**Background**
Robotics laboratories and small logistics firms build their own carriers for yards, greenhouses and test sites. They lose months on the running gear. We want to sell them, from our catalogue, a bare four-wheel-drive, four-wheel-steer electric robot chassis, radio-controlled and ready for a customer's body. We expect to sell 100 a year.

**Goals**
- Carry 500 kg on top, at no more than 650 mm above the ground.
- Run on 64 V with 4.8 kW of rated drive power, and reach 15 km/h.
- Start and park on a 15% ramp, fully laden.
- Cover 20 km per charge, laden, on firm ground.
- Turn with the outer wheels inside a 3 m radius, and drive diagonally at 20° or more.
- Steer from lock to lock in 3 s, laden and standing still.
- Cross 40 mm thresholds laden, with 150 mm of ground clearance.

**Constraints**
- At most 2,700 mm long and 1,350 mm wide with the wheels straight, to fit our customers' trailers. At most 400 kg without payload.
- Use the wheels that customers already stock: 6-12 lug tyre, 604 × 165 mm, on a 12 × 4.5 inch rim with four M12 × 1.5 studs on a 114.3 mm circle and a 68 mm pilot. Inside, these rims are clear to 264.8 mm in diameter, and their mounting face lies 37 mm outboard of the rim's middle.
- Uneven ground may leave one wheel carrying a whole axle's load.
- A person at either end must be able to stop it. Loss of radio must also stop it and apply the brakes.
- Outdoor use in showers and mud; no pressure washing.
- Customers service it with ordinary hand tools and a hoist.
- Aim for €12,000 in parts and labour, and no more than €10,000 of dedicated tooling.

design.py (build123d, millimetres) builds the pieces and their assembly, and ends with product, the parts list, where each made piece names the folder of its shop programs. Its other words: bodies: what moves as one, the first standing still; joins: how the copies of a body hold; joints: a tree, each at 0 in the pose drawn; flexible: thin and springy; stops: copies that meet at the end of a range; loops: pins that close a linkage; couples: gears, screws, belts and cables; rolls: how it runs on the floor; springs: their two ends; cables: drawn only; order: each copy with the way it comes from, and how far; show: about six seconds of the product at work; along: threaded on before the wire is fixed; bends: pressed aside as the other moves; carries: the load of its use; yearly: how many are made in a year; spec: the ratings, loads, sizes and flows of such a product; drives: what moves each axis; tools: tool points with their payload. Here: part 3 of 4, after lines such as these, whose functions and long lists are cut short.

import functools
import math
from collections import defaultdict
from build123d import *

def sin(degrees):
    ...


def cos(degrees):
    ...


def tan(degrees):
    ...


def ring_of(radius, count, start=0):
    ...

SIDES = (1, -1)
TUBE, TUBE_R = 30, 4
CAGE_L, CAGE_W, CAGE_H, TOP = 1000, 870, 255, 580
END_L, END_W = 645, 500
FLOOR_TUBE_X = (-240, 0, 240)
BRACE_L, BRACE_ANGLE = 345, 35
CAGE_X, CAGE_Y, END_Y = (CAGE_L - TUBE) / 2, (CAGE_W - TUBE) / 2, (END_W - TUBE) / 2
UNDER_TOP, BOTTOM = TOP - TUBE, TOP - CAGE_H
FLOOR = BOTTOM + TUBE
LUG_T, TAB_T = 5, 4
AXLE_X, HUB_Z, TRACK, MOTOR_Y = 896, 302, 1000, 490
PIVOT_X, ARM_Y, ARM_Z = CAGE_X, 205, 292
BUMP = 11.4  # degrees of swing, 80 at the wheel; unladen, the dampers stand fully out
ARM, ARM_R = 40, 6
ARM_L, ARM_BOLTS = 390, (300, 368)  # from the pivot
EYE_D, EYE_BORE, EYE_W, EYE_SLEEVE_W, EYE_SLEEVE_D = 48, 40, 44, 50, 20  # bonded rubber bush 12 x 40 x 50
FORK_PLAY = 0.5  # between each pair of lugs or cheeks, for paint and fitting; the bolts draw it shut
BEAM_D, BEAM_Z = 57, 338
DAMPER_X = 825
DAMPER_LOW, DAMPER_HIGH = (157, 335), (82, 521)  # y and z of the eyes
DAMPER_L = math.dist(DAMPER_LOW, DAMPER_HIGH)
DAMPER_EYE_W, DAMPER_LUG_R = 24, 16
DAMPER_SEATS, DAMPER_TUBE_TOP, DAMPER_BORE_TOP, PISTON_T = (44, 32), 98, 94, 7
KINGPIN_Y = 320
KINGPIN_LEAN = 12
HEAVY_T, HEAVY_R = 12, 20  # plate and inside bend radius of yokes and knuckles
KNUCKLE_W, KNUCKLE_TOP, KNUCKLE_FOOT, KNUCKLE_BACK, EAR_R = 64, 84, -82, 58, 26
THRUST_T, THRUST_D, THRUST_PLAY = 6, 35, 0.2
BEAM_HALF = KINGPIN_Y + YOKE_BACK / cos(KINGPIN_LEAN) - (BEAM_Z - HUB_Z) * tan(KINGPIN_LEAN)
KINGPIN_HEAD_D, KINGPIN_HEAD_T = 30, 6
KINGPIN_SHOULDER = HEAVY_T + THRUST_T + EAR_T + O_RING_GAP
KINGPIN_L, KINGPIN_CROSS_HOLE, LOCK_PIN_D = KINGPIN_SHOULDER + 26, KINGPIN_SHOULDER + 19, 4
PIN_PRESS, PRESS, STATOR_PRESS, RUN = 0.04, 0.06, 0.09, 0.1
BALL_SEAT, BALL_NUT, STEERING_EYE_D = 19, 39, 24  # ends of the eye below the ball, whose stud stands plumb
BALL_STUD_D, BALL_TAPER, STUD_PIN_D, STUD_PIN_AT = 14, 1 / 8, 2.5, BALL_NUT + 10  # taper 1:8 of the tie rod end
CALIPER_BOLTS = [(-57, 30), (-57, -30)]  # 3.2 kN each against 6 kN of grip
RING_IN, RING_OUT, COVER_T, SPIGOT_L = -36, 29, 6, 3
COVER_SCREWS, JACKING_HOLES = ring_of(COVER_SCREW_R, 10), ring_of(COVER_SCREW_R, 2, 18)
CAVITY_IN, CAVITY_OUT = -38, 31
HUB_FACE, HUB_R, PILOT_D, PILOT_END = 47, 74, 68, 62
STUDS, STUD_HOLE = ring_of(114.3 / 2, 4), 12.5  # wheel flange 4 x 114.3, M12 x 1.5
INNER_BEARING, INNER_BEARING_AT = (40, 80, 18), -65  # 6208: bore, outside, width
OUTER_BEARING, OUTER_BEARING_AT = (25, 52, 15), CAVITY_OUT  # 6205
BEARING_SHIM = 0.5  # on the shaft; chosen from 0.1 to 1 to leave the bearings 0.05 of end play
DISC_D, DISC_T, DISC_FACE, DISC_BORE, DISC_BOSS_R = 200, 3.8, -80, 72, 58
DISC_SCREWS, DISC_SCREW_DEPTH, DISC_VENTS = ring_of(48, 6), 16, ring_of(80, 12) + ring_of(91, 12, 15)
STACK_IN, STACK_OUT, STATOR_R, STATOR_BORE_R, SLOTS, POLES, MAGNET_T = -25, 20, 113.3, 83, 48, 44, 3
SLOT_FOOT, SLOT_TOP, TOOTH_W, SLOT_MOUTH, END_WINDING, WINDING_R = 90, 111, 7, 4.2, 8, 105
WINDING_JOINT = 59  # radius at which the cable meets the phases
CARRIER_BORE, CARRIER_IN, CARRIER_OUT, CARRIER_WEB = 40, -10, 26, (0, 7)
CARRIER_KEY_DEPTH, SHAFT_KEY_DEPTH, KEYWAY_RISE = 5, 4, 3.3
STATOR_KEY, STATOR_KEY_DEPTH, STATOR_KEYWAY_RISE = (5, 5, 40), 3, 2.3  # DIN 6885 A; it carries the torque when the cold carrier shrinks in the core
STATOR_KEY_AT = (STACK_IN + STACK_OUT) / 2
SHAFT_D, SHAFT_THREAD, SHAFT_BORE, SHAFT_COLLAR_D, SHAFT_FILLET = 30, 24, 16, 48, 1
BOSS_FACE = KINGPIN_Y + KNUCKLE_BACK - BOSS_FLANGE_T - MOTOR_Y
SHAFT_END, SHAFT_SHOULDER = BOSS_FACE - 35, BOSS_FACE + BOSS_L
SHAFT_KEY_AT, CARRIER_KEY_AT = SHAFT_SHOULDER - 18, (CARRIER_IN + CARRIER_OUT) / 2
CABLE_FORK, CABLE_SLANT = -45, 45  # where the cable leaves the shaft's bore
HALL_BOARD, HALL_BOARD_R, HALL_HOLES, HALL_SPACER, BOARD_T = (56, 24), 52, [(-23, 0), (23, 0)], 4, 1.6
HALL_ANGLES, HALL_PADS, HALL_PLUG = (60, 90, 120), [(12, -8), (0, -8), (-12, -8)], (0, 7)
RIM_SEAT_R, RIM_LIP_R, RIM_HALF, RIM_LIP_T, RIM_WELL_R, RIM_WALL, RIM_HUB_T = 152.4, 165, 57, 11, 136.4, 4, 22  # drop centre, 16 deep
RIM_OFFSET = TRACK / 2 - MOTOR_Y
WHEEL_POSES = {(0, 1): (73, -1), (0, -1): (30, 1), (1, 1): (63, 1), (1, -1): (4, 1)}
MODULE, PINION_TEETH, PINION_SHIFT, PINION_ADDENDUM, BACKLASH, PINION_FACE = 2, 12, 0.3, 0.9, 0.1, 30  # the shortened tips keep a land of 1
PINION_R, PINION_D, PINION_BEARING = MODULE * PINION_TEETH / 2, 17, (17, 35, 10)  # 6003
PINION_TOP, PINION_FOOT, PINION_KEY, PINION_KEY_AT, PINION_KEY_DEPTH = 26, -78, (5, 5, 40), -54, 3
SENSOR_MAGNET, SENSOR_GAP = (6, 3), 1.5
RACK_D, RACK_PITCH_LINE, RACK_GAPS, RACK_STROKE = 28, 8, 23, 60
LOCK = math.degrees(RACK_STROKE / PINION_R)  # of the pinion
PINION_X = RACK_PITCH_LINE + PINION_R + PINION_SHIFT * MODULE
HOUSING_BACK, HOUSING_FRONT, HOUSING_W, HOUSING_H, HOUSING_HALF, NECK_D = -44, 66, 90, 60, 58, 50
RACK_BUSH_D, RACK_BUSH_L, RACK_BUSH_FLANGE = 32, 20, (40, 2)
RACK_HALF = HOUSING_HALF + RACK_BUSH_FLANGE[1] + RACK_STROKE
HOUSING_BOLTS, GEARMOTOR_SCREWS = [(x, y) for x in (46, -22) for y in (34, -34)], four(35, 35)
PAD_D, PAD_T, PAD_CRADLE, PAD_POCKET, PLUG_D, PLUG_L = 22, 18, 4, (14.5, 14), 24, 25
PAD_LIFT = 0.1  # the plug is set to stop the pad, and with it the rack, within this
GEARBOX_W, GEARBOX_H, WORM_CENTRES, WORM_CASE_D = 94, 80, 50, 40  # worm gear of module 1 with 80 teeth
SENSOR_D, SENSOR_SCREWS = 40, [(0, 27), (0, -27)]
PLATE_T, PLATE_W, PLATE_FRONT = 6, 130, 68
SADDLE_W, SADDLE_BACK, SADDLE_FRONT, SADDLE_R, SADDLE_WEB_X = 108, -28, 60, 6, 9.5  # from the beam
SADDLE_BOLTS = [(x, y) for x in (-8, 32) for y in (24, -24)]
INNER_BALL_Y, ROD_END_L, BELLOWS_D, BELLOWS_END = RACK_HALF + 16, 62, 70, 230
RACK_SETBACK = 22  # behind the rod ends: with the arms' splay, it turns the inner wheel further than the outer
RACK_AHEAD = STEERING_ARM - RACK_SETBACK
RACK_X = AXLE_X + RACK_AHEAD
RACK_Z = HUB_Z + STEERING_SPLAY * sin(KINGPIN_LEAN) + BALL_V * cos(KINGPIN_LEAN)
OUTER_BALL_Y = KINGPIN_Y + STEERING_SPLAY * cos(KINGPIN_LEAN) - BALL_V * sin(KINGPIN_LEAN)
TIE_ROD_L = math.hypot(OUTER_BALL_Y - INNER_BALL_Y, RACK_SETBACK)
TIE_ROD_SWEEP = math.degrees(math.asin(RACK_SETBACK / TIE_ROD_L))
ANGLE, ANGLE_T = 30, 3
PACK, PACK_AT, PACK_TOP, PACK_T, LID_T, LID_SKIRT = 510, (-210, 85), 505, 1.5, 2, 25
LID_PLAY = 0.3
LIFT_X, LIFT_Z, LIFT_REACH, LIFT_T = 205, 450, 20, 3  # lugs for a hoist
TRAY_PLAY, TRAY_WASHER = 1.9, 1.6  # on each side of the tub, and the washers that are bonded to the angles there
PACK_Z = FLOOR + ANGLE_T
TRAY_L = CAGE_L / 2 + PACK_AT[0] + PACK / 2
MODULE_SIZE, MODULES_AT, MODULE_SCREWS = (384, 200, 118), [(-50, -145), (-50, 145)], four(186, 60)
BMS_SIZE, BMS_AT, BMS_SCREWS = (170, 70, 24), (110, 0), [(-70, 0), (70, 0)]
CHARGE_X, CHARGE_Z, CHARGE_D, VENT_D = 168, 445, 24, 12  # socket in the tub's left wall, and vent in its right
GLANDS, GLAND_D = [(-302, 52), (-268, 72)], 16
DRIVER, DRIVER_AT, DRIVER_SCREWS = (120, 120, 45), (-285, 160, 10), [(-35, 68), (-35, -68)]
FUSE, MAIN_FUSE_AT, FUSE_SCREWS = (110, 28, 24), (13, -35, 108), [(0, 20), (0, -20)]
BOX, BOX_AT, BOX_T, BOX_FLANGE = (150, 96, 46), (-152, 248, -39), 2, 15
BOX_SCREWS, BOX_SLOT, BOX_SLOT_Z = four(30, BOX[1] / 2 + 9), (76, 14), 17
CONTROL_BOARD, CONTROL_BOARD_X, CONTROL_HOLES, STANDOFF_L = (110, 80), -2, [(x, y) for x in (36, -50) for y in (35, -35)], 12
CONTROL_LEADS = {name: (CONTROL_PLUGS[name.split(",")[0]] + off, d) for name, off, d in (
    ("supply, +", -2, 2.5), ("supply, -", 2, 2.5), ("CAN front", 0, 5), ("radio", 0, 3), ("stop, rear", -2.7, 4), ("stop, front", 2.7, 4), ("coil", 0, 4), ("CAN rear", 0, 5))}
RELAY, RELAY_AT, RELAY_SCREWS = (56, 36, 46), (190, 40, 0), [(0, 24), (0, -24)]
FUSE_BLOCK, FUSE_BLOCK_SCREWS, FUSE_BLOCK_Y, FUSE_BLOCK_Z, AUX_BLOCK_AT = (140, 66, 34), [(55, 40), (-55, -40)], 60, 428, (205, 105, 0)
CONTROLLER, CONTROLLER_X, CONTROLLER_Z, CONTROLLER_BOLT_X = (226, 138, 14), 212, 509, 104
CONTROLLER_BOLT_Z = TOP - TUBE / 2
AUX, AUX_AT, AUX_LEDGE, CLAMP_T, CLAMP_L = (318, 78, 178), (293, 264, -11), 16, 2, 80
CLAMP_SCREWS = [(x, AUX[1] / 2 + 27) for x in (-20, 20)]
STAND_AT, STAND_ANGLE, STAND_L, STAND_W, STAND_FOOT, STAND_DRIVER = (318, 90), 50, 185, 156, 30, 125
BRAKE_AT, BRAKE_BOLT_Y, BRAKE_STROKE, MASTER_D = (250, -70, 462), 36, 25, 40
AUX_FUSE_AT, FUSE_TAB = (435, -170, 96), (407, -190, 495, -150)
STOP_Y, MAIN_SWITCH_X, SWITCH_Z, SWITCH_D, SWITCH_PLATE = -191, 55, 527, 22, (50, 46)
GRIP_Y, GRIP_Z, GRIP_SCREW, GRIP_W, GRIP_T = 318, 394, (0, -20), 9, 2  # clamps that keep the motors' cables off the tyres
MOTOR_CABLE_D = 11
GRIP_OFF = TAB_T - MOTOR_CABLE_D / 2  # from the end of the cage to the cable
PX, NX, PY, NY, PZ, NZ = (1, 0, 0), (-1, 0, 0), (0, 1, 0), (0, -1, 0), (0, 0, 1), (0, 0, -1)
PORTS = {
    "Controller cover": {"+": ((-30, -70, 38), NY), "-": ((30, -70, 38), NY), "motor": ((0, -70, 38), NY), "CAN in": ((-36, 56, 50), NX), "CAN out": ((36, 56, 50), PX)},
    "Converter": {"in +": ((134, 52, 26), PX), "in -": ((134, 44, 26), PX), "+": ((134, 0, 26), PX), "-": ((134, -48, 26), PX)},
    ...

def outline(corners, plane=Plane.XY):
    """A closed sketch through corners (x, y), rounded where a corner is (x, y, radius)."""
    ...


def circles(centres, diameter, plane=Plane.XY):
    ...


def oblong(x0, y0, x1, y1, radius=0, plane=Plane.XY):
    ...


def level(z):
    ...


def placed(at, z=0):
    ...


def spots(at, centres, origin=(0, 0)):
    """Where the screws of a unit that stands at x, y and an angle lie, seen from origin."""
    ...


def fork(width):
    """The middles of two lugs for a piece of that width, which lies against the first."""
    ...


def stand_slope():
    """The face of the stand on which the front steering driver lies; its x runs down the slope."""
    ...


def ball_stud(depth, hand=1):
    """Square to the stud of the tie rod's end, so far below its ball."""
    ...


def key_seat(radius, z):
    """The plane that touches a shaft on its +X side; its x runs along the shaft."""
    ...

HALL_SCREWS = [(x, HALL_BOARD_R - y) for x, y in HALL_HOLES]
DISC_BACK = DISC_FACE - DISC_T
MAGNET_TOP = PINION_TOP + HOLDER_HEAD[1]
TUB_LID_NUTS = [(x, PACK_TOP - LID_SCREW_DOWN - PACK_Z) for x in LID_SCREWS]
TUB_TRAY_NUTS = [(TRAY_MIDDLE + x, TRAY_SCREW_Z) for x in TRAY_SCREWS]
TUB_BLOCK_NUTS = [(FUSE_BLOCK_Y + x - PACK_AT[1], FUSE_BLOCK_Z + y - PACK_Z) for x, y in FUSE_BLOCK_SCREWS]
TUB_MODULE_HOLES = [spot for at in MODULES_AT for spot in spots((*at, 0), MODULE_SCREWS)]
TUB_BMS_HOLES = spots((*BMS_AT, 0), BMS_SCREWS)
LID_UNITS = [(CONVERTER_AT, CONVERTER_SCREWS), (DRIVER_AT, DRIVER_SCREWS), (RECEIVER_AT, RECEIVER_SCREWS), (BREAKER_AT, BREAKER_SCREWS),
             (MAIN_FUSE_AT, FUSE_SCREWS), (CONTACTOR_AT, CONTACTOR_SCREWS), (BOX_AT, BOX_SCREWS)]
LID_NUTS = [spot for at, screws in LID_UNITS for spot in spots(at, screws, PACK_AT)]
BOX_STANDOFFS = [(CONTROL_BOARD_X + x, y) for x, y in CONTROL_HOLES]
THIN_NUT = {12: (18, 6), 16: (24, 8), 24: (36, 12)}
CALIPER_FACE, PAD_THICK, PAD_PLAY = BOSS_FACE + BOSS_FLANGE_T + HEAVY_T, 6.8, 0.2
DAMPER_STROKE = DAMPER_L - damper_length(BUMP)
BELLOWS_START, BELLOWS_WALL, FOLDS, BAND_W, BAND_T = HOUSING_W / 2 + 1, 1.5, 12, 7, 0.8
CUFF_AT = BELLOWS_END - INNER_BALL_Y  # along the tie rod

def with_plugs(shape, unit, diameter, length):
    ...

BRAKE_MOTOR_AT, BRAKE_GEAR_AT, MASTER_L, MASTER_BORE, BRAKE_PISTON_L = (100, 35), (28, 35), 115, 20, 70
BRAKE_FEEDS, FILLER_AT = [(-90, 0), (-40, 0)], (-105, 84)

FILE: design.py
def make_brake_cover():
    (x0, z), (x1, _) = BRAKE_GEAR_AT, BRAKE_MOTOR_AT
    half = [(x0 - 42, z + 46, 30), (x0 + 14, z + 44, 14), (x0 + 30, z + 38, 14), (x1 - 8, z + 56, 36), (x1 + 52, z + 44, 42)]
    corners, foot, face, boss = half + [(x, 2 * z - y, r) for x, y, r in half[::-1]], 90, 122, (20, z)

    def inset(by, at):
        with BuildSketch(Plane.XZ.offset(at)) as sketch:
            add(outline(corners))
            offset(amount=-by)
        return sketch.sketch

    with BuildPart() as cover:
        extrude(outline(corners, Plane.XZ.offset(foot)), 16)
        extrude(inset(2, foot), face - foot)
        chamfer(cover.edges().group_by(Axis.Y)[0], 2)
        extrude(inset(9, face), -2, mode=Mode.SUBTRACT)  # sunk panel
        extrude(oblong(0, 12, 40, 58, 12, Plane.XZ.offset(face - 2)), 18)
        with BuildSketch(Plane.XZ.offset(face - 2)):  # ribs of the plug's hood
            with Locations(boss):
                with GridLocations(9, 0, 3, 1):
                    Rectangle(3, 52)
        extrude(amount=20)
    return with_plugs(cover.part, "Brake cover", 12, 16)


def make_reservoir():
    with BuildPart() as reservoir:
        extrude(oblong(-132, -8, -6, 112, 10, level(28)), 50)
        fillet(reservoir.edges().group_by(Axis.Z)[-1], 6)
        extrude(oblong(-134, -10, -4.5, 114, 11, level(48)), 4)  # welded seam
        extrude(oblong(-129, -5, -9, 109, 7, level(31)), 43, mode=Mode.SUBTRACT)
        extrude(circles([FILLER_AT], 36, level(70)), 8, mode=Mode.SUBTRACT)
        extrude(circles(BRAKE_FEEDS, 5, level(28)), 6, mode=Mode.SUBTRACT)
    return reservoir.part


def make_reservoir_cap():
    with BuildPart() as cap:
        extrude(circles([FILLER_AT], 52, level(78)), 16)
        fillet(cap.edges().group_by(Axis.Z)[-1], 5)
        extrude(circles(spots((*FILLER_AT, 0), ring_of(26, 12)), 4, level(78)), 11)  # grip
        extrude(circles([FILLER_AT], 18, level(78)), 17)
    return cap.part


# ======== Where each copy stands, what it is joined to, and the order of assembly ========

PLACES, BODIES, JOINS, ORDER = defaultdict(list), {"frame": []}, [], []
JOINTS, LOOPS, STOPS, COUPLES, SPRINGS, BENDS, DRIVES, WHEELS = [], [], [], [], [], [], [], []
ENDS = (("front", Location()), ("rear", Rot(0, 0, 180)))
HANDS = (("left", 1), ("right", -1))


def frame_at(origin, z_dir=PZ, x_dir=None):
    return Plane(origin, x_dir=x_dir, z_dir=z_dir).location


def point(place, spot=(0, 0, 0)):
    return [round(value, 4) for value in (place * Pos(spot)).position]


def way(place, direction=PZ):
    return [round(value, 6) + 0.0 for value in (place * Pos(direction)).position - place.position]


def copy(piece, place, body="frame", **joins):
    """Adds a copy of a piece, with its joins (weld=[...], press=[...]), and gives its name."""
    PLACES[piece].append(place)
    name = f"{piece}-{len(PLACES[piece])}"
    BODIES.setdefault(body, []).append(name)
    JOINS.extend([name, other, how] for how, others in joins.items() for other in others)
    return name


def put(steps, names, direction=None, travel=60):
    steps.append({"put": names, **({"from": list(direction), "travel": travel} if direction else {})})
    return names


def fit(steps, piece, places, body="frame", along=PZ, travel=60, **joins):
    """Copies that come in along a direction of their own, such as screws."""
    places = places if isinstance(places, list) else [places]
    return put(steps, [copy(piece, place, body, **joins) for place in places], along and way(places[0], along), travel)


def group(steps, name):
    steps.append({"group": name, "steps": []})
    return steps[-1]["steps"]


def pattern(place, centres, z=0, flip=False):
    return [place * Pos(x, y, z) * Rot(180 * flip, 0, 0) for x, y in centres]


def bolt_and_nut(steps, bolt, lock_nut, place, grip, body="frame"):
    """A bolt whose head bears on place, and its nut on the far side of the grip."""
    fit(steps, bolt, place, body, travel=grip + 30)
    fit(steps, lock_nut, place * Pos(0, 0, -grip) * Rot(180, 0, 0), body, travel=22)


# ---- Frame: MIG welded in a jig, then painted. Each pair of lugs or cheeks is welded while bolted to a gauge, FORK_PLAY wider than what goes between.
ALONG_X, ALONG_Y = Rot(0, 90, 0), Rot(90, 0, 0)
LOW, HIGH, MIDDLE = BOTTOM + TUBE / 2, TOP - TUBE / 2, TOP - CAGE_H / 2
STAND = Pos(*STAND_AT, FLOOR + TAB_T)
# A stop button faces outward under each end tube, and the main switch under the right top rail, between the wheels.
STOP_PLACES = {end: frame_at((end * (CAGE_L / 2 + END_L), STOP_Y, SWITCH_Z), (end, 0, 0), (0, end, 0)) for end in SIDES}
MAIN_SWITCH = frame_at((MAIN_SWITCH_X, -CAGE_Y + TAB_T, SWITCH_Z), NY, PX)

def weld_frame(steps):
    low, high, rails = {}, {}, {}
    [low[1]] = fit(steps, "Cross tube", Pos(CAGE_X, 0, LOW) * ALONG_Y, along=None)
    for side in SIDES:
        rails[side] = copy("Bottom rail", Pos(0, side * CAGE_Y, LOW) * ALONG_X, weld=[low[1]])
    put(steps, list(rails.values()), PZ)
    [low[-1]] = put(steps, [copy("Cross tube", Pos(-CAGE_X, 0, LOW) * ALONG_Y, weld=rails.values())], PZ)
    floor = put(steps, [copy("Floor tube", Pos(x, 0, LOW) * ALONG_Y, weld=rails.values()) for x in FLOOR_TUBE_X], PZ)
    for side in SIDES:
        place = frame_at(((TRAY_L - CAGE_L) / 2, PACK_AT[1] + side * (PACK / 2 + TRAY_PLAY + ANGLE_T), FLOOR), (-side, 0, 0), (0, -side, 0))
        put(steps, [copy("Tray angle", place, weld=[low[-1], *floor[:2]])], PZ)
    put(steps, [copy("Tray bar", Pos(x, PACK_AT[1], FLOOR), weld=[tube]) for x, tube in zip(FLOOR_TUBE_X, floor[:2])], PZ)
    [plate] = put(steps, [copy("Bay plate", Pos(0, 0, FLOOR), weld=[low[1], floor[2]])], PZ)
    put(steps, [copy("Driver stand", STAND, weld=[plate])], PZ)
    put(steps, [copy("Brake bracket", frame_at((BRAKE_AT[0] - LUG_T, *BRAKE_AT[1:]), PX, PY), weld=[floor[2]])], PZ)
    corners = {(end, side): copy("Post", Pos(end * CAGE_X, side * CAGE_Y, MIDDLE), weld=[low[end]]) for end in SIDES for side in SIDES}
    inner = {(end, side): copy("Post", Pos(end * CAGE_X, side * END_Y, MIDDLE), weld=[low[end]]) for end in SIDES for side in SIDES}
    middle = {side: copy("Post", Pos(0, side * CAGE_Y, MIDDLE), weld=[rails[side]]) for side in SIDES}
    put(steps, [*corners.values(), *inner.values(), *middle.values()], PZ)
    for end in SIDES:
        high[end] = copy("Cross tube", Pos(end * CAGE_X, 0, HIGH) * ALONG_Y, weld=[posts[end, side] for posts in (corners, inner) for side in SIDES])
    put(steps, list(high.values()), PZ)
    put(steps, [copy("Fuse tab", Pos(0, 0, UNDER_TOP - TAB_T), weld=[high[1]])], NZ, 30)
    top_rails = put(steps, [copy("Top rail", Pos(0, side * CAGE_Y, HIGH) * Rot(0, 0, 90 - 90 * side) * ALONG_X, weld=[*high.values(), middle[side]]) for side in SIDES], PZ)
    for end, (_, turn) in zip(SIDES, ENDS):
        end_rails = put(steps, [copy("End rail", turn * Pos((CAGE_L + END_L) / 2, side * END_Y, HIGH) * ALONG_X, weld=[high[end]]) for side in SIDES], PZ)
        end_tube = put(steps, [copy("End tube", turn * Pos(CAGE_L / 2 + END_L - TUBE / 2, 0, HIGH) * ALONG_Y, weld=end_rails)], PZ)
        fit(steps, "Switch plate", STOP_PLACES[end] * Pos(0, 0, -TAB_T), weld=end_tube)
        [damper_tube] = put(steps, [copy("Damper tube", turn * Pos(DAMPER_X, 0, HIGH) * ALONG_Y, weld=end_rails)], PZ)
        for side, rail in zip(SIDES, end_rails):
            foot = (CAGE_L / 2, side * END_Y, UNDER_TOP - BRACE_L * sin(BRACE_ANGLE))
            place = turn * frame_at(foot, (cos(BRACE_ANGLE), 0, sin(BRACE_ANGLE)), (-sin(BRACE_ANGLE), 0, cos(BRACE_ANGLE)))
            put(steps, [copy("Brace", place, weld=[rail, low[end], inner[end, end * side]])], way(turn, (0, side, 0)))
        for x, y in zip(fork(DAMPER_EYE_W), fork(EYE_SLEEVE_W)):
            put(steps, [copy("Pivot lug", turn * Pos(PIVOT_X, side * (ARM_Y + y), ARM_Z) * ALONG_Y, weld=[low[end]]) for side in SIDES], NZ)
            put(steps, [copy("Upper damper lug", turn * frame_at((DAMPER_X - x, side * DAMPER_HIGH[0], DAMPER_HIGH[1]), PX, PY), weld=[damper_tube])
                        for side in SIDES], NZ)
    for end, (_, turn) in zip(SIDES, ENDS):
        fit(steps, "Cable tab", [turn * frame_at((CAGE_L / 2, side * GRIP_Y, GRIP_Z), PX, PY) for side in SIDES], travel=30, weld=[low[end]])
    fit(steps, "Switch plate", MAIN_SWITCH * Pos(0, 0, -TAB_T), weld=top_rails[1:])


weld_frame(ORDER)


# ---- Hub motor, built on the bench. The faces of the covers take liquid gasket, which is not drawn
def build_motor(steps, name, hub, wheel, fixed, turning):
    [shaft] = fit(steps, "Motor shaft", hub, fixed, along=None)
    fit(steps, "Carrier key", hub * key_seat(CARRIER_BORE / 2 - CARRIER_KEY_DEPTH, CARRIER_KEY_AT).location, fixed)
    [carrier] = fit(steps, "Stator carrier", hub, fixed, travel=90, press=[shaft])
    fit(steps, "Stator key", hub * key_seat(STATOR_BORE_R - STATOR_KEY_DEPTH, STATOR_KEY_AT).location, fixed, travel=20)
    core = copy("Stator core", hub, fixed, press=[carrier])
    put(steps, [core, copy("Stator winding", hub, fixed)], way(hub, NZ), 190)
    for angle in HALL_ANGLES:
        fit(steps, "Hall sensor", hub * Rot(0, 0, angle) * Pos(SLOT_TOP, 0, STACK_IN), fixed, along=PX, travel=10, glue=[core])
    fit(steps, "Board spacer", pattern(hub, HALL_SCREWS, CARRIER_WEB[0], True), fixed)
    board = hub * Pos(0, HALL_BOARD_R, CARRIER_WEB[0] - HALL_SPACER) * Rot(180, 0, 0)
    fit(steps, "Hall board", board, fixed)
    fit(steps, "Hall board screw", pattern(board, HALL_HOLES, BOARD_T), fixed)
    fit(steps, "Bearing shim", hub * Pos(0, 0, OUTER_BEARING_AT - BEARING_SHIM), fixed, travel=30)

    def cover_with_bearing(bench, which, at, along):
        """The bearing is pressed into the warmed cover by its outer ring."""
        [cover] = fit(bench, f"{which} cover", wheel, turning, along=None)
        put(bench, [copy(f"{which} bearing cone", hub * Pos(0, 0, at), fixed), copy(f"{which} bearing cup", wheel * Pos(0, 0, at), turning, press=[cover])], way(hub, along), 40)
        return cover

    rotor = group(steps, f"{name} rotor")
    inner = cover_with_bearing(rotor, "Inner", INNER_BEARING_AT, PZ)
    [ring] = fit(rotor, "Rotor ring", wheel, turning)
    fit(rotor, "Cover screw", pattern(wheel, COVER_SCREWS, RING_IN - COVER_T, True), turning, travel=30)
    [magnets] = fit(rotor, "Magnet ring", wheel, turning, glue=[ring])
    # The bearing slides onto its long seat, and so centres the rotor, as the magnets reach the core.
    put(steps, [f"@{name} rotor"], way(hub, NZ), 190)
    lid = group(steps, f"{name} outer cover")
    outer = cover_with_bearing(lid, "Outer", OUTER_BEARING_AT, NZ)
    fit(lid, "Wheel stud", pattern(wheel, STUDS, CAVITY_OUT), turning, along=NZ, travel=70, press=[outer])
    put(steps, [f"@{name} outer cover"], way(hub), 40)
    fit(steps, "Cover screw", pattern(wheel, COVER_SCREWS, RING_OUT + COVER_T), turning, travel=30)
    fit(steps, "Shaft seal", wheel * Pos(0, 0, DISC_BACK), turning, along=NZ, travel=80, press=[inner])
    fit(steps, "Brake disc", wheel * Pos(0, 0, DISC_BACK), turning, along=NZ, travel=80)
    fit(steps, "Disc screw", pattern(wheel, DISC_SCREWS, DISC_BACK, True), turning, travel=30)
    fit(steps, "Cable bung", hub * Pos(0, 0, SHAFT_END), fixed, along=NZ, travel=20, press=[shaft])
    fit(steps, "Shaft key", hub * key_seat(SHAFT_D / 2 - SHAFT_KEY_DEPTH, SHAFT_KEY_AT).location, fixed)
    return core, magnets


# ---- Steering gear, built on the bench
def rod_end_frame(gear, side):
    return gear * Pos(RACK_SETBACK, side * OUTER_BALL_Y, 0) * Rot(0, 0, 90 - (90 + TIE_ROD_SWEEP) * side)


def build_steering(steps, end, gear, axle):
    rack_body, pinion_body, shaft = f"{end} rack", f"{end} pinion", gear * Pos(PINION_X, 0, 0)
    [housing] = fit(steps, "Rack housing", gear, axle, along=None)
    necks = {side: gear * frame_at((0, 0, 0), (0, side, 0), PX) for side in SIDES}
    for neck in necks.values():
        fit(steps, "Rack bush", neck * Pos(0, 0, HOUSING_HALF + RACK_BUSH_FLANGE[1]) * Rot(180, 0, 0), axle, along=NZ, press=[housing])
    [rack] = fit(steps, "Rack", necks[1], rack_body, travel=RACK_HALF + HOUSING_HALF + 5)
    [pinion] = fit(steps, "Pinion", shaft, pinion_body, travel=100)
    holder = fit(steps, "Magnet holder", shaft * Pos(0, 0, PINION_TOP), pinion_body, glue=[pinion])
    fit(steps, "Sensor magnet", shaft * Pos(0, 0, MAGNET_TOP - SENSOR_MAGNET[1]), pinion_body, glue=holder)
    for flip in (0, 180):
        seat = shaft * Rot(flip, 0, 0) * Pos(0, 0, PINION_FACE / 2)
        put(steps, [copy("Pinion bearing cone", seat, pinion_body, press=[pinion]), copy("Pinion bearing cup", seat, axle)], way(seat))
    back = gear * frame_at(((RUN - RACK_D) / 2, 0, 0), NX, PY)
    fit(steps, "Pressure pad", back, axle)
    fit(steps, "Pad spring", back * Pos(0, 0, PAD_T - PAD_POCKET[1]), axle)
    fit(steps, "Plug", back * Pos(0, 0, PAD_T + PAD_LIFT + PLUG_L), axle)
    fit(steps, "Plug lock nut", gear * frame_at((HOUSING_BACK, 0, 0), NX, PY), axle)
    fit(steps, "Pinion key", shaft * key_seat(PINION_D / 2 - PINION_KEY_DEPTH, PINION_KEY_AT).location, pinion_body, travel=20)
    under = shaft * Pos(0, 0, -HOUSING_H / 2)
    motor = put(steps, [copy("Gearmotor", under, axle), copy("Gearmotor shaft", under, pinion_body)], NZ)
    fit(steps, "Gearmotor screw", pattern(under, GEARMOTOR_SCREWS, -GEARBOX_H, True), axle, travel=100)
    for hand, side in HANDS:
        rod_body, ball = f"{end} {hand} tie rod", necks[side] * Pos(0, 0, INNER_BALL_Y)
        rod = ball * Rot(0, TIE_ROD_SWEEP, 0)
        put(steps, [copy("Inner joint", ball, rack_body), copy("Tie rod", rod, rod_body)], way(ball), 30)
        bellows = copy("Bellows", necks[side], axle, press=[housing])
        band = copy("Large band", necks[side] * Pos(0, 0, BELLOWS_START + 2), axle, clamp=[bellows])
        steps += [{"put": [part], "path": [way(ball, (0, 0, straight)), way(rod, (0, 0, 260 - straight))]} for part, straight in ((bellows, 11), (band, 90))]
        fit(steps, "Small band", rod * Pos(0, 0, CUFF_AT - BAND_W - 2), rod_body, travel=100)
        fit(steps, "Tie rod lock nut", rod * Pos(0, 0, TIE_ROD_L - ROD_END_L - THIN_NUT[12][1]), rod_body)
        head, knuckle = rod_end_frame(gear, side), f"{end} {hand} knuckle"
        put(steps, [copy("Rod end", head, rod_body), copy("Ball stud", head, knuckle)], way(rod))
        LOOPS.append({"between": [rod_body, knuckle], "type": "ball", "at": point(head), "axis": PZ})
        JOINTS.append({"name": rod_body, "type": "ball", "on": rack_body, "moves": rod_body, "at": point(ball), "axis": way(rod), "range": [-12, 12]})
        SPRINGS.append({"copy": bellows, "from": [axle, point(necks[side], (0, 0, BELLOWS_START))], "to": [rod_body, point(rod, (0, 0, CUFF_AT))]})
    fit(steps, "Rack plate", gear * Pos(0, 0, HOUSING_H / 2), axle)
    fit(steps, "Housing bolt", pattern(gear, HOUSING_BOLTS, HOUSING_H / 2 + PLATE_T), axle)
    sensor = shaft * Pos(0, 0, HOUSING_H / 2 + PLATE_T)
    fit(steps, "Angle sensor", sensor, axle)
    fit(steps, "Unit screw", pattern(sensor, SENSOR_SCREWS, 3), axle)
    JOINTS.insert(len(JOINTS) - 2, {"name": f"{end} steering", "type": "hinge", "on": axle, "moves": pinion_body, "at": point(shaft), "axis": PZ, "range": [-LOCK, LOCK]})
    JOINTS.insert(len(JOINTS) - 2, {"name": rack_body, "type": "slide", "on": axle, "moves": rack_body, "at": point(gear), "axis": way(gear, NY), "range": [-RACK_STROKE, RACK_STROKE]})
    COUPLES.append({"follows": rack_body, "drive": f"{end} steering", "ratio": math.radians(PINION_R), "between": [rack, pinion]})
    # 300 W at 3000 rpm through an 80:1 worm at 55%: 31 A rated, and the driver's 40 A at peak; the position loop holds the angle
    # The rack gives 3.5 kN rated, at 1200 MPa on the flanks; steering laden with the brakes on asks about 3.2.
    DRIVES.append({"joint": f"{end} steering", "by": motor, "rated": 42, "peak": 54, "speed": 225})


def kingpin_frame(turn, side):
    return turn * frame_at((AXLE_X, side * KINGPIN_Y, HUB_Z), (0, -side * sin(KINGPIN_LEAN), cos(KINGPIN_LEAN)), (side, 0, 0))


def hub_frame(turn, side):
    return turn * frame_at((AXLE_X, side * MOTOR_Y, HUB_Z), (0, side, 0), PX)


def weld_axle(steps, turn, axle):
    centre, yokes = turn * Pos(AXLE_X, 0, BEAM_Z), {}
    [beam] = fit(steps, "Beam", centre * frame_at((0, 0, 0), PY, PZ), axle, along=None)
    [web] = put(steps, [copy("Saddle web", centre * frame_at((SADDLE_WEB_X, 0, 0), PX, PY), axle, weld=[beam])], PZ)
    put(steps, [copy("Rack saddle", centre, axle, weld=[beam, web])], PZ, 110)
    for side in SIDES:
        [yokes[side]] = fit(steps, "Yoke", kingpin_frame(turn, side), axle, along=PY, weld=[beam])
        corner = (0, side * (BEAM_HALF + BEAM_D / 2 * tan(KINGPIN_LEAN)), -BEAM_D / 2)
        put(steps, [copy("Gusset", centre * frame_at(corner, (side, 0, 0), (0, side, 0)), axle, weld=[beam, yokes[side]])], way(turn, PX))
        for y in fork(ARM):
            [cheek] = put(steps, [copy("Cheek", centre * Pos(0, side * (ARM_Y + y), 0) * ALONG_Y, axle, weld=[beam])], way(turn, NX))
        for x in fork(DAMPER_EYE_W):
            eye = (DAMPER_X - x, side * DAMPER_LOW[0], DAMPER_LOW[1])
            fit(steps, "Lower damper lug", turn * frame_at(eye, (side, 0, 0), NZ), axle, along=NY, travel=30, weld=[cheek])
    return yokes


def build_corner(steps, end, hand, side, turn, yoke, wheel):
    name, axle = f"{end} {hand}", f"{end} axle"
    fixed, turning, pin, hub = f"{name} knuckle", f"{name} wheel", kingpin_frame(turn, side), hub_frame(turn, side)
    ears = [pin * Pos(0, 0, KNUCKLE_TOP), pin * Pos(0, 0, KNUCKLE_FOOT) * Rot(180, 0, 0)]
    for ear, play in zip(ears, (0, THRUST_PLAY)):
        fit(steps, "Kingpin bush", ear * Pos(0, 0, play), axle, along=NZ, travel=30, press=[yoke])
        fit(steps, "Kingpin seal", ear * Pos(0, 0, play + THRUST_T), axle, along=NZ, travel=30)
    weldment = group(steps, fixed)
    [knuckle] = fit(weldment, f"{hand.capitalize()} knuckle", pin, fixed, along=None)
    fit(weldment, "Knuckle boss", hub * Pos(0, 0, BOSS_FACE), fixed, along=NZ, travel=30, weld=[knuckle])
    fit(weldment, "Steering eye", pin * ball_stud(0, side).location, fixed, travel=30, weld=[knuckle])
    for ear in ears:
        fit(weldment, "Kingpin shim", ear, fixed, travel=10)
    put(steps, [f"@{fixed}"], way(pin, PY), 70)
    # Each pin is drawn into its seat from inside the knuckle, by its own thread.
    for ear in ears:
        head = ear * Pos(0, 0, -HEAVY_T)
        [kingpin] = fit(steps, "Kingpin", head, fixed, along=NZ, travel=KINGPIN_L + 2, press=[knuckle])
        fit(steps, "Kingpin O-ring", head * Pos(0, 0, KINGPIN_SHOULDER - 1), fixed, travel=35)
        fit(steps, "Kingpin washer", head * Pos(0, 0, KINGPIN_SHOULDER), fixed, travel=35)
        fit(steps, "Castle nut", head * Pos(0, 0, KINGPIN_SHOULDER + 3), fixed, travel=35)
        fit(steps, "Lock pin", head * Pos(0, 0, KINGPIN_CROSS_HOLE) * ALONG_X, fixed, travel=30, press=[kingpin])
    for ear in ears:
        fit(steps, "Grease nipple", ear * frame_at((0, 0, -HEAVY_T - KINGPIN_HEAD_T), NZ, (side, 0, 0)), fixed, travel=15)
    motor = build_motor(group(steps, f"{name} motor"), name, hub, wheel, fixed, turning)
    put(steps, [f"@{name} motor"], way(hub), 85)
    fit(steps, "Shaft washer", hub * Pos(0, 0, BOSS_FACE) * Rot(180, 0, 0), fixed, travel=39)
    fit(steps, "Shaft nut", hub * Pos(0, 0, BOSS_FACE - 4) * Rot(180, 0, 0), fixed, travel=35)
    pads = [copy("Brake pad", hub * Pos(0, 0, z), fixed) for z in (DISC_BACK - PAD_PLAY - PAD_THICK, DISC_FACE + PAD_PLAY)]
    put(steps, [copy("Caliper", hub, fixed), copy("Caliper bracket", hub, fixed), *pads], way(hub, NX), 70)
    fit(steps, "Caliper bolt", pattern(hub, CALIPER_BOLTS, CALIPER_FACE - HEAVY_T, True), fixed, travel=25)
    # At the rack's stops the inner wheel stands at 27 degrees and the outer at 24: midway between what a tight turn and crabbing ask.
    JOINTS.append({"name": f"{name} kingpin", "type": "hinge", "on": axle, "moves": fixed, "at": point(pin), "axis": way(pin), "range": [-28, 28]})
    JOINTS.append({"name": turning, "type": "hinge", "on": fixed, "moves": turning, "at": point(hub), "axis": PY})
    # 64 V direct drive: 3.2 N m an ampere, 19 A rated and 50 A peak
    # Its brake is the caliper, 390 N m, which the brake piston works through the hose; the pads are drawn still
    DRIVES.append({"joint": turning, "by": list(motor), "rated": 60, "peak": 160, "speed": 1060, "brake": True})


def build_arm(steps, name, side, turn, axle):
    pivot, weldment = turn * Pos(PIVOT_X, side * ARM_Y, ARM_Z), group(steps, f"{name} arm")
    [arm] = fit(weldment, "Trailing arm", pivot * ALONG_X, axle, along=None)
    [eye] = put(weldment, [copy("Arm eye", pivot * ALONG_Y, axle, weld=[arm])], way(turn, NX))
    put(weldment, [copy("Arm sleeve", pivot * Pos(x, 0, 0) * ALONG_Y, axle, weld=[arm]) for x in ARM_BOLTS], PY)
    put(weldment, [copy("Arm bush", pivot * ALONG_Y, axle, press=[eye]), copy("Arm bush sleeve", pivot * ALONG_Y)], PY)
    put(steps, [f"@{name} arm"], NZ)
    for x in ARM_BOLTS:
        outboard = pivot * frame_at((x, side * (ARM / 2 + LUG_T), 0), (0, side, 0), PZ)
        fit(steps, "Arm nut", outboard, axle, along=NX, travel=40)
        fit(steps, "Arm bolt", outboard * Pos(0, 0, -ARM - FORK_PLAY - 2 * LUG_T) * Rot(180, 0, 0), axle, travel=75)


def build_damper(steps, name, side, turn, axle):
    low, high = (DAMPER_X, side * DAMPER_LOW[0], DAMPER_LOW[1]), (DAMPER_X, side * DAMPER_HIGH[0], DAMPER_HIGH[1])
    place, tube, rod = turn * frame_at(low, Vector(high) - Vector(low), PX), f"{name} damper", f"{name} damper rod"
    parts = [copy("Damper body", place, tube), copy("Damper rod", place, rod), copy("Damper spring", place * Pos(0, 0, DAMPER_SEATS[0]), tube),
             copy("Damper ball", turn * Pos(low) * ALONG_X, axle), copy("Damper ball", turn * Pos(high) * ALONG_X),
             copy("Damper buffer", place * Pos(0, 0, DAMPER_L - DAMPER_SEATS[1]), rod)]
    BENDS.append([parts[-1], parts[0]])
    put(steps, parts, way(place, (0, -side, 0)), 45)
    for eye, body in ((low, axle), (high, "frame")):
        bolt = turn * frame_at((DAMPER_X - DAMPER_EYE_W / 2 - LUG_T, *eye[1:]), NX, PY)
        put(steps, [copy("M10 nut", bolt * Pos(0, 0, -DAMPER_EYE_W - FORK_PLAY - 2 * LUG_T) * Rot(180, 0, 0), body)], way(turn, (0, -side, 0)), 40)
        fit(steps, "Damper bolt", bolt, body)
    JOINTS.append({"name": f"{name} damper eye", "type": "ball", "on": "frame", "moves": rod, "at": point(turn, high), "axis": way(place), "range": [-10, 10]})
    JOINTS.append({"name": tube, "type": "slide", "on": rod, "moves": tube, "at": point(place), "axis": way(place), "range": [0, DAMPER_STROKE]})
    LOOPS.append({"between": [tube, axle], "type": "ball", "at": point(place), "axis": way(place, PX)})
    SPRINGS.append({"copy": parts[2], "from": [tube, point(place, (0, 0, DAMPER_SEATS[0]))], "to": [rod, point(place, (0, 0, DAMPER_L - DAMPER_SEATS[1]))]})
    if side > 0:
        STOPS.extend({"joint": f"{name.split()[0]} suspension", "at": swing, "between": parts[:2]} for swing in (0, BUMP))


def wheel_frame(turn, side, number):
    return hub_frame(turn, side) * Rot(0, 0, WHEEL_POSES[number, side][0])


def build_axle(number, end, turn):
    axle, gear = f"{end} axle", turn * Pos(RACK_X, 0, RACK_Z)
    # The springs hold the axle against the dampers' stops; the payload and the road move it.
    JOINTS.append({"name": f"{end} suspension", "type": "hinge", "on": "frame", "moves": axle, "at": point(turn, (PIVOT_X, 0, ARM_Z)), "axis": way(turn, NY), "range": [0, BUMP], "holds_by": "load"})
    steps = group(ORDER, axle)
    yokes = weld_axle(steps, turn, axle)
    for hand, side in HANDS:
        build_arm(steps, f"{end} {hand}", side, turn, axle)
        build_corner(steps, end, hand, side, turn, yokes[side], wheel_frame(turn, side, number))
    build_steering(group(steps, f"{end} steering gear"), end, gear, axle)
    put(steps, [f"@{end} steering gear"], PZ, 160)
    for place in pattern(gear * Pos(-RACK_AHEAD, 0, 0), SADDLE_BOLTS, HOUSING_H / 2 + PLATE_T):
        bolt_and_nut(steps, "Saddle bolt", "M10 nut", place, PLATE_T + LUG_T, axle)
        if abs(place.position.X) > AXLE_X + SADDLE_WEB_X:  # ahead of the web, the nut comes up between beam and rack
            steps[-1] = {"put": steps[-1]["put"], "path": [[0, 0, -22], way(turn, (18, 0, 0)), [0, 0, -130]]}
    for hand, side in HANDS:
        head, knuckle = rod_end_frame(gear, side), f"{end} {hand} knuckle"
        [castle] = fit(steps, "Ball stud nut", head * Pos(0, 0, -BALL_NUT) * Rot(180, 0, 0), knuckle, travel=25)
        fit(steps, "Stud lock pin", head * Pos(0, 0, -STUD_PIN_AT) * ALONG_X, knuckle, travel=25, press=[castle.replace(" nut", "")])
    # The axle is hung by its pivots first; then the dampers go in, one at a time.
    put(ORDER, [f"@{axle}"], NZ, 80)
    for side in SIDES:
        head = turn * frame_at((PIVOT_X, side * (ARM_Y + EYE_SLEEVE_W / 2 + LUG_T), ARM_Z), (0, side, 0), PX)
        bolt_and_nut(ORDER, "Pivot bolt", "M12 nut", head, EYE_SLEEVE_W + FORK_PLAY + 2 * LUG_T)
    for hand, side in HANDS:
        build_damper(ORDER, f"{end} {hand}", side, turn, axle)


for number, (end, turn) in enumerate(ENDS):
    build_axle(number, end, turn)

# ---- Bay
BRAKE, AUX_PLACE, PACK_PLACE = Pos(BRAKE_AT), placed(AUX_AT, FLOOR + TAB_T), Pos(*PACK_AT, PACK_Z)
BOX_PLACE, TRACTION_BLOCK = placed(BOX_AT, PACK_TOP), frame_at((PACK_AT[0] + PACK / 2, FUSE_BLOCK_Y, FUSE_BLOCK_Z), PX, PY)
CHARGE, VENT = [frame_at((PACK_AT[0] + CHARGE_X, PACK_AT[1] + side * PACK / 2, CHARGE_Z), (0, side, 0), PZ) for side in SIDES]
PLUS_POST = PORTS["Auxiliary battery lid"]["+"][0]
BOARD_PLACE = BOX_PLACE * Pos(CONTROL_BOARD_X, 0, STANDOFF_L)


def screw_down(piece, place, screws, foot=3, steps=ORDER):
    fit(steps, piece, place, travel=90)
    fit(steps, "Unit screw", pattern(place, screws, foot), travel=90)


def fit_front_bay():
    screw_down("Steering relay", placed(RELAY_AT, FLOOR + TAB_T), RELAY_SCREWS)
    unit = put(ORDER, [*[copy(piece, BRAKE) for piece in ("Brake body", "Brake motor", "Brake cover", "Reservoir", "Reservoir cap")], copy("Brake piston", BRAKE, "brake piston")], PZ, 180)
    fit(ORDER, "Brake bolt", [BRAKE * frame_at((-LUG_T, side * BRAKE_BOLT_Y, 0), NX, PZ) for side in SIDES], travel=200)
    JOINTS.append({"name": "brake", "type": "slide", "on": "frame", "moves": "brake piston", "at": BRAKE_AT, "axis": NX, "range": [0, BRAKE_STROKE]})
    DRIVES.append({"joint": "brake", "by": [unit[0], unit[-1]], "rated": 1500, "peak": 2200, "speed": 60, "brake": True})  # 7 MPa on the piston
    screw_down("Fuse block", placed(AUX_BLOCK_AT, FLOOR + TAB_T), FUSE_BLOCK_SCREWS)
    case = copy("Auxiliary battery", AUX_PLACE)
    put(ORDER, [case, copy("Auxiliary battery lid", AUX_PLACE, glue=[case])], PZ, 240)
    fit(ORDER, "Terminal fuse", AUX_PLACE * Pos(PLUS_POST))
    fit(ORDER, "Terminal screw", AUX_PLACE * Pos(PLUS_POST) * Pos(0, 0, 3))
    for angle in (0, 180):
        fit(ORDER, "Clamp strip", AUX_PLACE * Rot(0, 0, angle), glue=[case])
        screw_down("Battery clamp", AUX_PLACE * Rot(0, 0, angle), CLAMP_SCREWS, foot=CLAMP_T)
    screw_down("Steering driver", STAND * stand_slope().location, DRIVER_SCREWS)
    screw_down("Fuse holder", placed(AUX_FUSE_AT, UNDER_TOP), FUSE_SCREWS)
    fit(ORDER, "Main switch knob", MAIN_SWITCH, travel=30)
    fit(ORDER, "Main switch", MAIN_SWITCH, along=NZ, travel=40)


def build_battery(steps):
    [tub] = fit(steps, "Battery tub", PACK_PLACE, along=None)
    walls = {side: PACK_PLACE * frame_at((0, side * PACK / 2, 0), (0, side, 0), PX) for side in SIDES}
    on_wall = lambda side, nuts, out, flip=False: pattern(walls[side], [(x, -side * z) for x, z in nuts], out, flip)
    for side in SIDES:
        places = [frame_at((PACK_AT[0] + end * LIFT_X, PACK_AT[1] + side * (PACK / 2 + LIFT_REACH), LIFT_Z), (side, 0, 0), PZ) for end in SIDES]
        fit(steps, "Lifting lug", places, along=NY, travel=20, weld=[tub])
    for side in SIDES:
        fit(steps, "M4 clinch nut", on_wall(side, TUB_LID_NUTS, -PACK_T, True), travel=10, press=[tub])
        fit(steps, "M6 clinch nut", on_wall(side, TUB_TRAY_NUTS, -PACK_T, True), travel=10, press=[tub])
    fit(steps, "M4 clinch nut", pattern(PACK_PLACE * frame_at((PACK / 2, 0, 0), PX, PY), TUB_BLOCK_NUTS, -PACK_T, True), travel=10, press=[tub])
    fit(steps, "Charge socket", CHARGE, travel=30)
    fit(steps, "Socket nut", CHARGE * Pos(0, 0, -PACK_T) * Rot(180, 0, 0), travel=30)
    fit(steps, "Vent", VENT, travel=20)
    fit(steps, "Vent nut", VENT * Pos(0, 0, -PACK_T) * Rot(180, 0, 0), travel=20)
    fit(steps, "Cell module", [PACK_PLACE * placed((*at, 90 + math.copysign(90, at[1])), PACK_T) for at in MODULES_AT], travel=150)
    fit(steps, "Tub screw", pattern(PACK_PLACE, TUB_MODULE_HOLES, 0, True), travel=20)
    fit(steps, "Battery manager", PACK_PLACE * Pos(*BMS_AT, PACK_T), travel=150)
    fit(steps, "Unit screw", pattern(PACK_PLACE, TUB_BMS_HOLES, 0, True), travel=20)
    lid_steps, top = group(steps, "battery lid"), Pos(*PACK_AT, PACK_TOP)
    [lid] = fit(lid_steps, "Battery lid", top, along=None)
    fit(lid_steps, "M4 clinch nut", pattern(top, LID_NUTS, -LID_T, True), travel=10, press=[lid])
    fit(lid_steps, "Gland", pattern(Location(), GLANDS, PACK_TOP), travel=20)
    fit(lid_steps, "Gland nut", pattern(Location(), GLANDS, PACK_TOP - LID_T, True), travel=20)
    fit(lid_steps, "Lid gasket", top, along=NZ, travel=30, glue=[lid])
    put(steps, ["@battery lid"], PZ)
    for side in SIDES:
        fit(steps, "Unit screw", on_wall(side, TUB_LID_NUTS, LID_T + LID_PLAY), travel=20)
    screw_down("Fuse block", TRACTION_BLOCK, FUSE_BLOCK_SCREWS, steps=steps)
    for number, side in enumerate(SIDES, 1):
        fit(ORDER, "Tray washer", on_wall(side, TUB_TRAY_NUTS, TRAY_PLAY, True), travel=10, glue=[f"Tray angle-{number}"])
    put(ORDER, ["@battery"], PZ, 240)
    for side in SIDES:
        fit(ORDER, "Tub screw", on_wall(side, TUB_TRAY_NUTS, TRAY_PLAY + ANGLE_T), travel=20)


def build_control_box(steps):
    [base] = fit(steps, "Box base", BOX_PLACE, along=None)
    fit(steps, "Standoff", pattern(BOX_PLACE, BOX_STANDOFFS), along=NZ, travel=20, press=[base])
    fit(steps, "Grommet", BOX_PLACE * frame_at((BOX[0] / 2, 0, BOX_SLOT_Z), PX, PY), travel=10, snap=[base])
    fit(steps, "Control board", BOARD_PLACE)
    fit(steps, "Control board screw", pattern(BOARD_PLACE, CONTROL_HOLES, BOARD_T))
    put(ORDER, ["@control box"], PZ)
    fit(ORDER, "Box cover", BOX_PLACE)
    fit(ORDER, "Unit screw", pattern(BOX_PLACE, BOX_SCREWS, 2 * BOX_T), travel=15)


def fit_rear_bay():
    build_battery(group(ORDER, "battery"))
    build_control_box(group(ORDER, "control box"))
    for piece, (at, screws) in zip(("Converter", "Steering driver", "Receiver", "Breaker", "Fuse holder", "Contactor"), LID_UNITS):
        screw_down(piece, placed(at, PACK_TOP), screws)
    for place in STOP_PLACES.values():
        fit(ORDER, "Stop button", place, travel=30)
        fit(ORDER, "Stop contact", place, along=NZ, travel=30)


fit_front_bay()
fit_rear_bay()
for end in SIDES:
    for side in SIDES:
        place = frame_at((end * CONTROLLER_X, side * (CAGE_W / 2 - TUBE), CONTROLLER_Z), (0, -side, 0), (side, 0, 0))
        holes = [(x * CONTROLLER_BOLT_X, CONTROLLER_BOLT_Z - CONTROLLER_Z) for x in SIDES]
        fit(ORDER, "Rail spacer", pattern(place, holes), travel=30)
        put(ORDER, [copy(f"Controller {part}", place) for part in ("base", "cover", "board")], PZ, 160)
        for bolt in pattern(place, holes, -TUBE, True):
            bolt_and_nut(ORDER, "Controller bolt", "M6 nut", bolt, TUBE + CONTROLLER[2])
for tab in PLACES["Cable tab"]:
    screw_down("Cable clamp", tab, [GRIP_SCREW], foot=TAB_T + GRIP_T)

# ---- Wheels
for number, (end, turn) in enumerate(ENDS):
    for hand, side in HANDS:
        name, wheel = f"{end} {hand} wheel", wheel_frame(turn, side, number)
        rim = wheel * Pos(0, 0, RIM_OFFSET)
        _, tyre = put(ORDER, [copy("Rim", rim, name), copy("Tyre", rim * Rot(90 - 90 * WHEEL_POSES[number, side][1], 0, 0), name)], way(wheel), 190)
        fit(ORDER, "Wheel nut", pattern(wheel, STUDS, HUB_FACE + RIM_HUB_T), name, travel=30)
        WHEELS.append([name, tyre])


# ======== Cables and hoses ========
# Their ends, and their ways under the boxes and inside the motors

RED, BLACK, ORANGE, GREEN = "#d0283c rubber", "black rubber", "#e2562b rubber", "#12b894 rubber"


def mark(body, place, spot, direction):
    return body, Vector(point(place, spot)), Vector(way(place, direction)).normalized()


def back(terminal):
    return terminal[0], terminal[1], -terminal[2]


def plug(unit, number, name, body="frame"):
    return mark(body, PLACES[unit][number - 1], *PORTS[unit][name])


def run(start, corners, end):
    """From one terminal to another, round corners that are as large as they can be; corners begins and ends with the straight reach from each."""
    (body, a, leaves), (_, b, comes), (first, *between, last) = start, end, corners
    spots = [a, a + leaves * first, *map(Vector, between), b + comes * last, b]
    through = [(body, a, leaves)]
    for k in range(1, len(spots) - 1):
        before, after = spots[k] - spots[k - 1], spots[k + 1] - spots[k]
        reach = min(before.length / (1 if k == 1 else 2), after.length / (1 if k == len(spots) - 2 else 2))
        u, v = before.normalized(), after.normalized()
        crown = spots[k] + (v - u) * reach / 2 / (1 + cos(u.get_angle(v) / 2))
        for spot, direction in ((spots[k] - u * reach, u), (crown, (u + v).normalized()), (spots[k] + v * reach, v)):
            if (spot - through[-1][1]).length > 0.5:
                through.append((body, spot, direction))
    return [*(through if (b - through[-1][1]).length > 0.5 else through[:-1]), (body, b, -comes)]


def cable(d, finish, *through):
    return {"d": d, "finish": finish, "through": [[body, [round(x, 3) for x in spot], [round(x, 4) for x in direction]] for body, spot, direction in through]}


def lead(d, finish, start, corners, end):
    return cable(d, finish, *run(start, corners, end))


def gland(number, up):
    """The outer (1) or inner (-1) mouth of a gland in the battery's lid."""
    return mark("frame", PLACES["Gland"][number - 1], (0, 0, 25 if up > 0 else -8), (0, 0, up))


def board_lead(finish, name, corners, end):
    """From a plug of the control board, through its own hole in the grommet."""
    y, d = CONTROL_LEADS[name]
    start = mark("frame", BOARD_PLACE, (CONTROL_BOARD[0] / 2 - 1, y, BOX_SLOT_Z - STANDOFF_L), PX)
    return cable(d, finish, start, *run(mark("frame", BOX_PLACE, (BOX[0] / 2 + 4, y, BOX_SLOT_Z), PX), corners, end))


def on(body, number, side, spot, direction):
    """A cable tie on the frame or on an axle, given for the front left corner."""
    end, turn = ENDS[number]
    return mark(body if body == "frame" else f"{end} {body}", turn, (spot[0], side * spot[1], spot[2]), (direction[0], side * direction[1], direction[2]))


# Where each line leaves the cage, and its two ties on the trailing arm; the loops between them take up the swing.
# The motor's cable hugs the end of the cage, clear of the tyre at full lock.
TIES = {
    "motor": [((456, 366, GRIP_Z), PX), ((486, 353.5, GRIP_Z), (1, -1, 0)), *[((CAGE_L / 2 + GRIP_OFF, GRIP_Y + y, GRIP_Z), NY) for y in (5.5, -5.5)],
              ((510, 279, 386), (0.8, -1, -0.55)), ((545, 261, 362), (1, -0.2, -0.7)), ((640, 234, 306), (1, -0.1, 0)), ((700, 232, 306), (1, 0.2, 0.1))],
    "hose": [((506, 212, 430), (0.3, 0, -1)), ((620, 213, 317), PX), ((650, 213, 317), PX)],
    "steering": [((506, 178, 430), (0.3, 0, -1)), ((620, 180, 300), PX), ((690, 180, 296), (1, -0.1, -0.2))],
    "sensor": [((506, 196, 430), (0.3, 0, -1)), ((620, 196, 315), PX), ((690, 196, 315), PX)],
}
# The hose goes on to a tie beside the kingpin, so that steering hardly stretches its last loop.
HOSE_OVER_YOKE = [((790, 213, 372), (1, 0, 0.6)), ((858, 238, 412), (0.55, 1, 0.4)), ((854, 294, 426), (-0.8, 0.55, 0.15))]


def ties(line, number, side):
    return [on("frame", number, side, *tie) for tie in TIES[line][:-2]] + [on("axle", number, side, *tie) for tie in TIES[line][-2:]]


def knuckle_of(number, side):
    end, turn = ENDS[number]
    return f"{end} {'left' if side > 0 else 'right'} knuckle", hub_frame(turn, side)


def motor_cable(controller, number, side, corners):
    """Three phases and the Hall lines in one sheath, through the hollow shaft to their sleeved joint on the winding."""
    (body, hub), route, off = knuckle_of(number, side), ties("motor", number, side), 1.6
    inside = [((-15, 0, SHAFT_END - 31), (1.4, 0, 1)), ((0, 0, SHAFT_END - 2), PZ), ((0, 0, SHAFT_END + 12), PZ),
              ((off, 0, CABLE_FORK - 14.6), PZ), ((off - 10.8, 0, CABLE_FORK + 11.4), (-1, 0, 1)), ((-14.5, 0, -28.2), (-1, 0, 1)), ((-42, 0, -16.8), NX), ((-WINDING_JOINT, 0, -16.8), NX)]
    loop = on("axle", number, side, (785, 266, 270), (1, 0.4, 0))  # hangs clear of the arm's nuts, with the slack that full lock takes
    return cable(MOTOR_CABLE_D, BLACK, *run(plug("Controller cover", controller, "motor"), corners, back(route[0])), *route[1:], loop, *[mark(body, hub, *spot) for spot in inside])


def hall_leads(number, side):
    (body, hub), face = knuckle_of(number, side), CARRIER_WEB[0] - HALL_SPACER - BOARD_T
    leads = [cable(3, BLACK, mark(body, hub, (-WINDING_JOINT - 6, 12, -20), PY), mark(body, hub, (-33, 43, -26), (1, 0.1, 0)), mark(body, hub, (-HALL_PLUG[0], HALL_BOARD_R - HALL_PLUG[1], face - 6), PZ))]
    for angle, (x, y) in zip(HALL_ANGLES, HALL_PADS):
        over = [((SLOT_TOP + 0.4, 0, STACK_IN), NZ), ((SLOT_TOP, 0, STACK_IN - 5), NZ), ((WINDING_R + 0.5, 0, CAVITY_IN + 2.5), NX), ((SLOT_FOOT - 3, 0, CAVITY_IN + 2.5), NX)]
        leads.append(cable(1.5, RED, *[mark(body, hub * Rot(0, 0, angle), *spot) for spot in over], mark(body, hub, (x, HALL_BOARD_R - y, face), PZ)))
    return leads


def brake_hose(port, number, side, corners):
    (body, hub), route = knuckle_of(number, side), ties("hose", number, side)
    over_yoke = [on("axle", number, side, *spot) for spot in HOSE_OVER_YOKE]
    loop = on(body.split(" ", 1)[1], number, side, (750, 368, 334), (0, 0.3, -1))
    return cable(7, BLACK, *run(plug("Brake body", 1, port), corners, back(route[0])), *route[1:], *over_yoke, loop, back(mark(body, hub, *PORTS["Caliper"]["hose"])))


# From the last tie on the right-hand trailing arm to the steering gear, for the front axle
AXLE_RUNS = {"steering": [17, (790, -150, 268), (920, -170, 275), 43],
             "sensor": [27, (840, -20, 462), 41]}


def steering_lead(d, line, number, corners):
    (end, turn), route, (first, *between, last) = ENDS[number], ties(line, number, -1), AXLE_RUNS[line]
    unit = plug("Gearmotor", number + 1, "motor") if line == "steering" else plug("Angle sensor", number + 1, "out")
    return cable(d, BLACK, *run(plug("Steering driver", number + 1, "motor" if line == "steering" else "sensor"), corners, back(route[0])), route[1],
                 *run(route[2], [first, *[point(turn, spot) for spot in between], last], unit))


def stop_lead(name, number, corners):
    """Two cores, tied under the top cross tube and along the inside of the right end rail."""
    end, y = SIDES[number - 1], TUBE / 2 - END_Y + 3
    route = [mark("frame", Location(), (end * x, y, z), (end, 0, 0)) for x, z in ((CAGE_X - TUBE / 2, UNDER_TOP - 9), (CAGE_L / 2, UNDER_TOP - 9), (DAMPER_X - 30, UNDER_TOP - 3),
                                                                                (DAMPER_X + 30, UNDER_TOP - 3), (DAMPER_X + 90, HIGH), (RACK_X, HIGH))]
    line = board_lead(BLACK, name, corners, back(route[0]))
    return line | {"through": line["through"] + cable(line["d"], BLACK, *route[1:], back(plug("Stop contact", number, "out")))["through"]}


# Supply rails
#   64 V, 200 A peak: two cell modules in series and their manager > breaker > 200 A fuse > contactor > fuse block 2 (25 mm2)
#       > controllers 1 to 4 (50 A each, 10 mm2) and the converter (15 A, 2.5 mm2)
#   73 V, 30 A, from a charger: charge socket with its fuse > cell module 1, and back through the manager's charge port (4 mm2)
#   13.8 V: converter (58 A), and auxiliary battery > 125 A fuse on its post > 100 A fuse; both > main switch > fuse block 1 (16 mm2)
#       > steering relay > both steering drivers (40 A peak each, 6 mm2); brake unit (25 A, 4 mm2); control board (1 A, 1 mm2)
#   12 V reserve, never switched: auxiliary battery > 30 A fuse on its post > the brake unit's second input (4 mm2)
#   In both fuse blocks A1, A3, B1, B3 and the spare way are fused, and A2, A4, B2, B4 are the negative bar.
#   5 V: control board > receiver (0.1 A); each controller > its Hall board (20 mA); each steering driver > its angle sensor (20 mA)
# Drives and inputs
#   hub motors front left, front right, rear right, rear left: controllers 1, 2, 3, 4, each by its motor cable (3 x 6 mm2, 5 Hall lines, 1 thermistor line)
#   steering gearmotors and angle sensors: steering drivers 1 (front) and 2 (rear), each by its own lead
#   brakes: the brake unit has its own driver and parking latch, and a hose to each caliper
#   CAN: control board > controllers 1, 2 > brake unit > steering driver 1, and control board > controllers 3, 4 > steering driver 2
#   run line, two cores: 12 V > rear stop button > front stop button > contactor's coil, steering relay's coil and the brake unit's release input,
#       in parallel > the control board's low-side switch, which opens on a reset by its watchdog or 0.3 s without radio
#   A stop button, the main switch, a blown fuse, a dead board or a cut lead kills the run line: traction and steering lose their supply,
#       and the brake unit applies and latches from either input, with no CAN command. It does the same when CAN falls silent.
# All leads stay 5 or more below the top of the frame.
CABLES = [
    # inside the battery, and out to the breaker
    cable(9, ORANGE, plug("Cell module", 1, "-"), back(plug("Cell module", 2, "+"))),
    cable(9, ORANGE, *run(plug("Cell module", 1, "+"), [62, 47], gland(1, -1)),
          *run(gland(1, 1), [47, 20], plug("Breaker", 1, "in +"))),
    cable(9, ORANGE, *run(plug("Battery manager", 1, "P"), [30, 30], gland(2, -1)),
          *run(gland(2, 1), [27, (-230, 71, 572), 20], plug("Breaker", 1, "in -"))),
    lead(9, BLACK, plug("Cell module", 2, "-"), [35, 32], plug("Battery manager", 1, "B")),
    lead(5, BLACK, plug("Cell module", 1, "taps"), [41, 46], plug("Battery manager", 1, "taps 1")),
    lead(5, BLACK, plug("Cell module", 2, "taps"), [11, (-207, 88, 398), 19], plug("Battery manager", 1, "taps 2")),
    lead(5, RED, plug("Charge socket", 1, "+"), [110, (-36, 100, 440), (-350, 112, 430), 45], plug("Cell module", 1, "charge +")),
    lead(5, BLACK, plug("Charge socket", 1, "-"), [110, (-36, 100, 415), (-235, 118, 400), 45], plug("Battery manager", 1, "charge -")),
    # 64 V
    lead(9, RED, plug("Breaker", 1, "out +"), [39, 63], plug("Fuse holder", 2, "in")),
    lead(9, RED, plug("Fuse holder", 2, "out"), [52, (117, -65, 504), 7], plug("Contactor", 1, "in")),
    lead(9, RED, plug("Contactor", 1, "out"), [3, (34, 93, 548), 13], plug("Fuse block", 2, "+")),
    lead(9, BLACK, plug("Breaker", 1, "out -"), [23, 72], plug("Fuse block", 2, "-")),
    lead(7, RED, plug("Fuse block", 2, "A1"), [135, 53], plug("Controller cover", 1, "+")),
    lead(7, BLACK, plug("Fuse block", 2, "A2"), [75, (125, 337, 377), (216, 355, 398), 19], plug("Controller cover", 1, "-")),
    lead(7, RED, plug("Fuse block", 2, "A3"), [96, (51, 393, 430), (-183, 341, 384), 14], plug("Controller cover", 3, "+")),
    lead(7, BLACK, plug("Fuse block", 2, "A4"), [11, (85, 390, 418), 52], plug("Controller cover", 3, "-")),
    lead(7, RED, plug("Fuse block", 2, "B1"), [6, 23], plug("Controller cover", 2, "+")),
    lead(7, BLACK, plug("Fuse block", 2, "B2"), [15, 70], plug("Controller cover", 2, "-")),
    lead(7, RED, plug("Fuse block", 2, "B3"), [158, (-24, -256, 400), 51], plug("Controller cover", 4, "+")),
    lead(7, BLACK, plug("Fuse block", 2, "B4"), [177, (-49, -285, 376), 27], plug("Controller cover", 4, "-")),
    lead(4, BLACK, plug("Fuse block", 2, "spare"), [50, (60, -126, 535), (-20, -215, 531), 40], plug("Converter", 1, "in +")),
    lead(4, BLACK, plug("Fuse block", 2, "spare -"), [55, (70, -126, 540), (-20, -230, 531), 45], plug("Converter", 1, "in -")),
    # hub motors
    motor_cable(1, 0, 1, [95, 82]),
    motor_cable(2, 0, -1, [65, 91]),
    motor_cable(3, 1, -1, [61, 52]),
    motor_cable(4, 1, 1, [56, 149]),
    # 13.8 V
    lead(8, RED, plug("Terminal fuse", 1, "main"), [90, (87, 140, 497), (246, 87, 463), (313, -41, 558), 32], plug("Fuse holder", 1, "in")),
    lead(8, RED, plug("Fuse holder", 1, "out"), [92, (250, -290, 548), 112], plug("Main switch", 1, "in")),
    lead(8, RED, plug("Converter", 1, "+"), [80, 110], plug("Main switch", 1, "charge")),
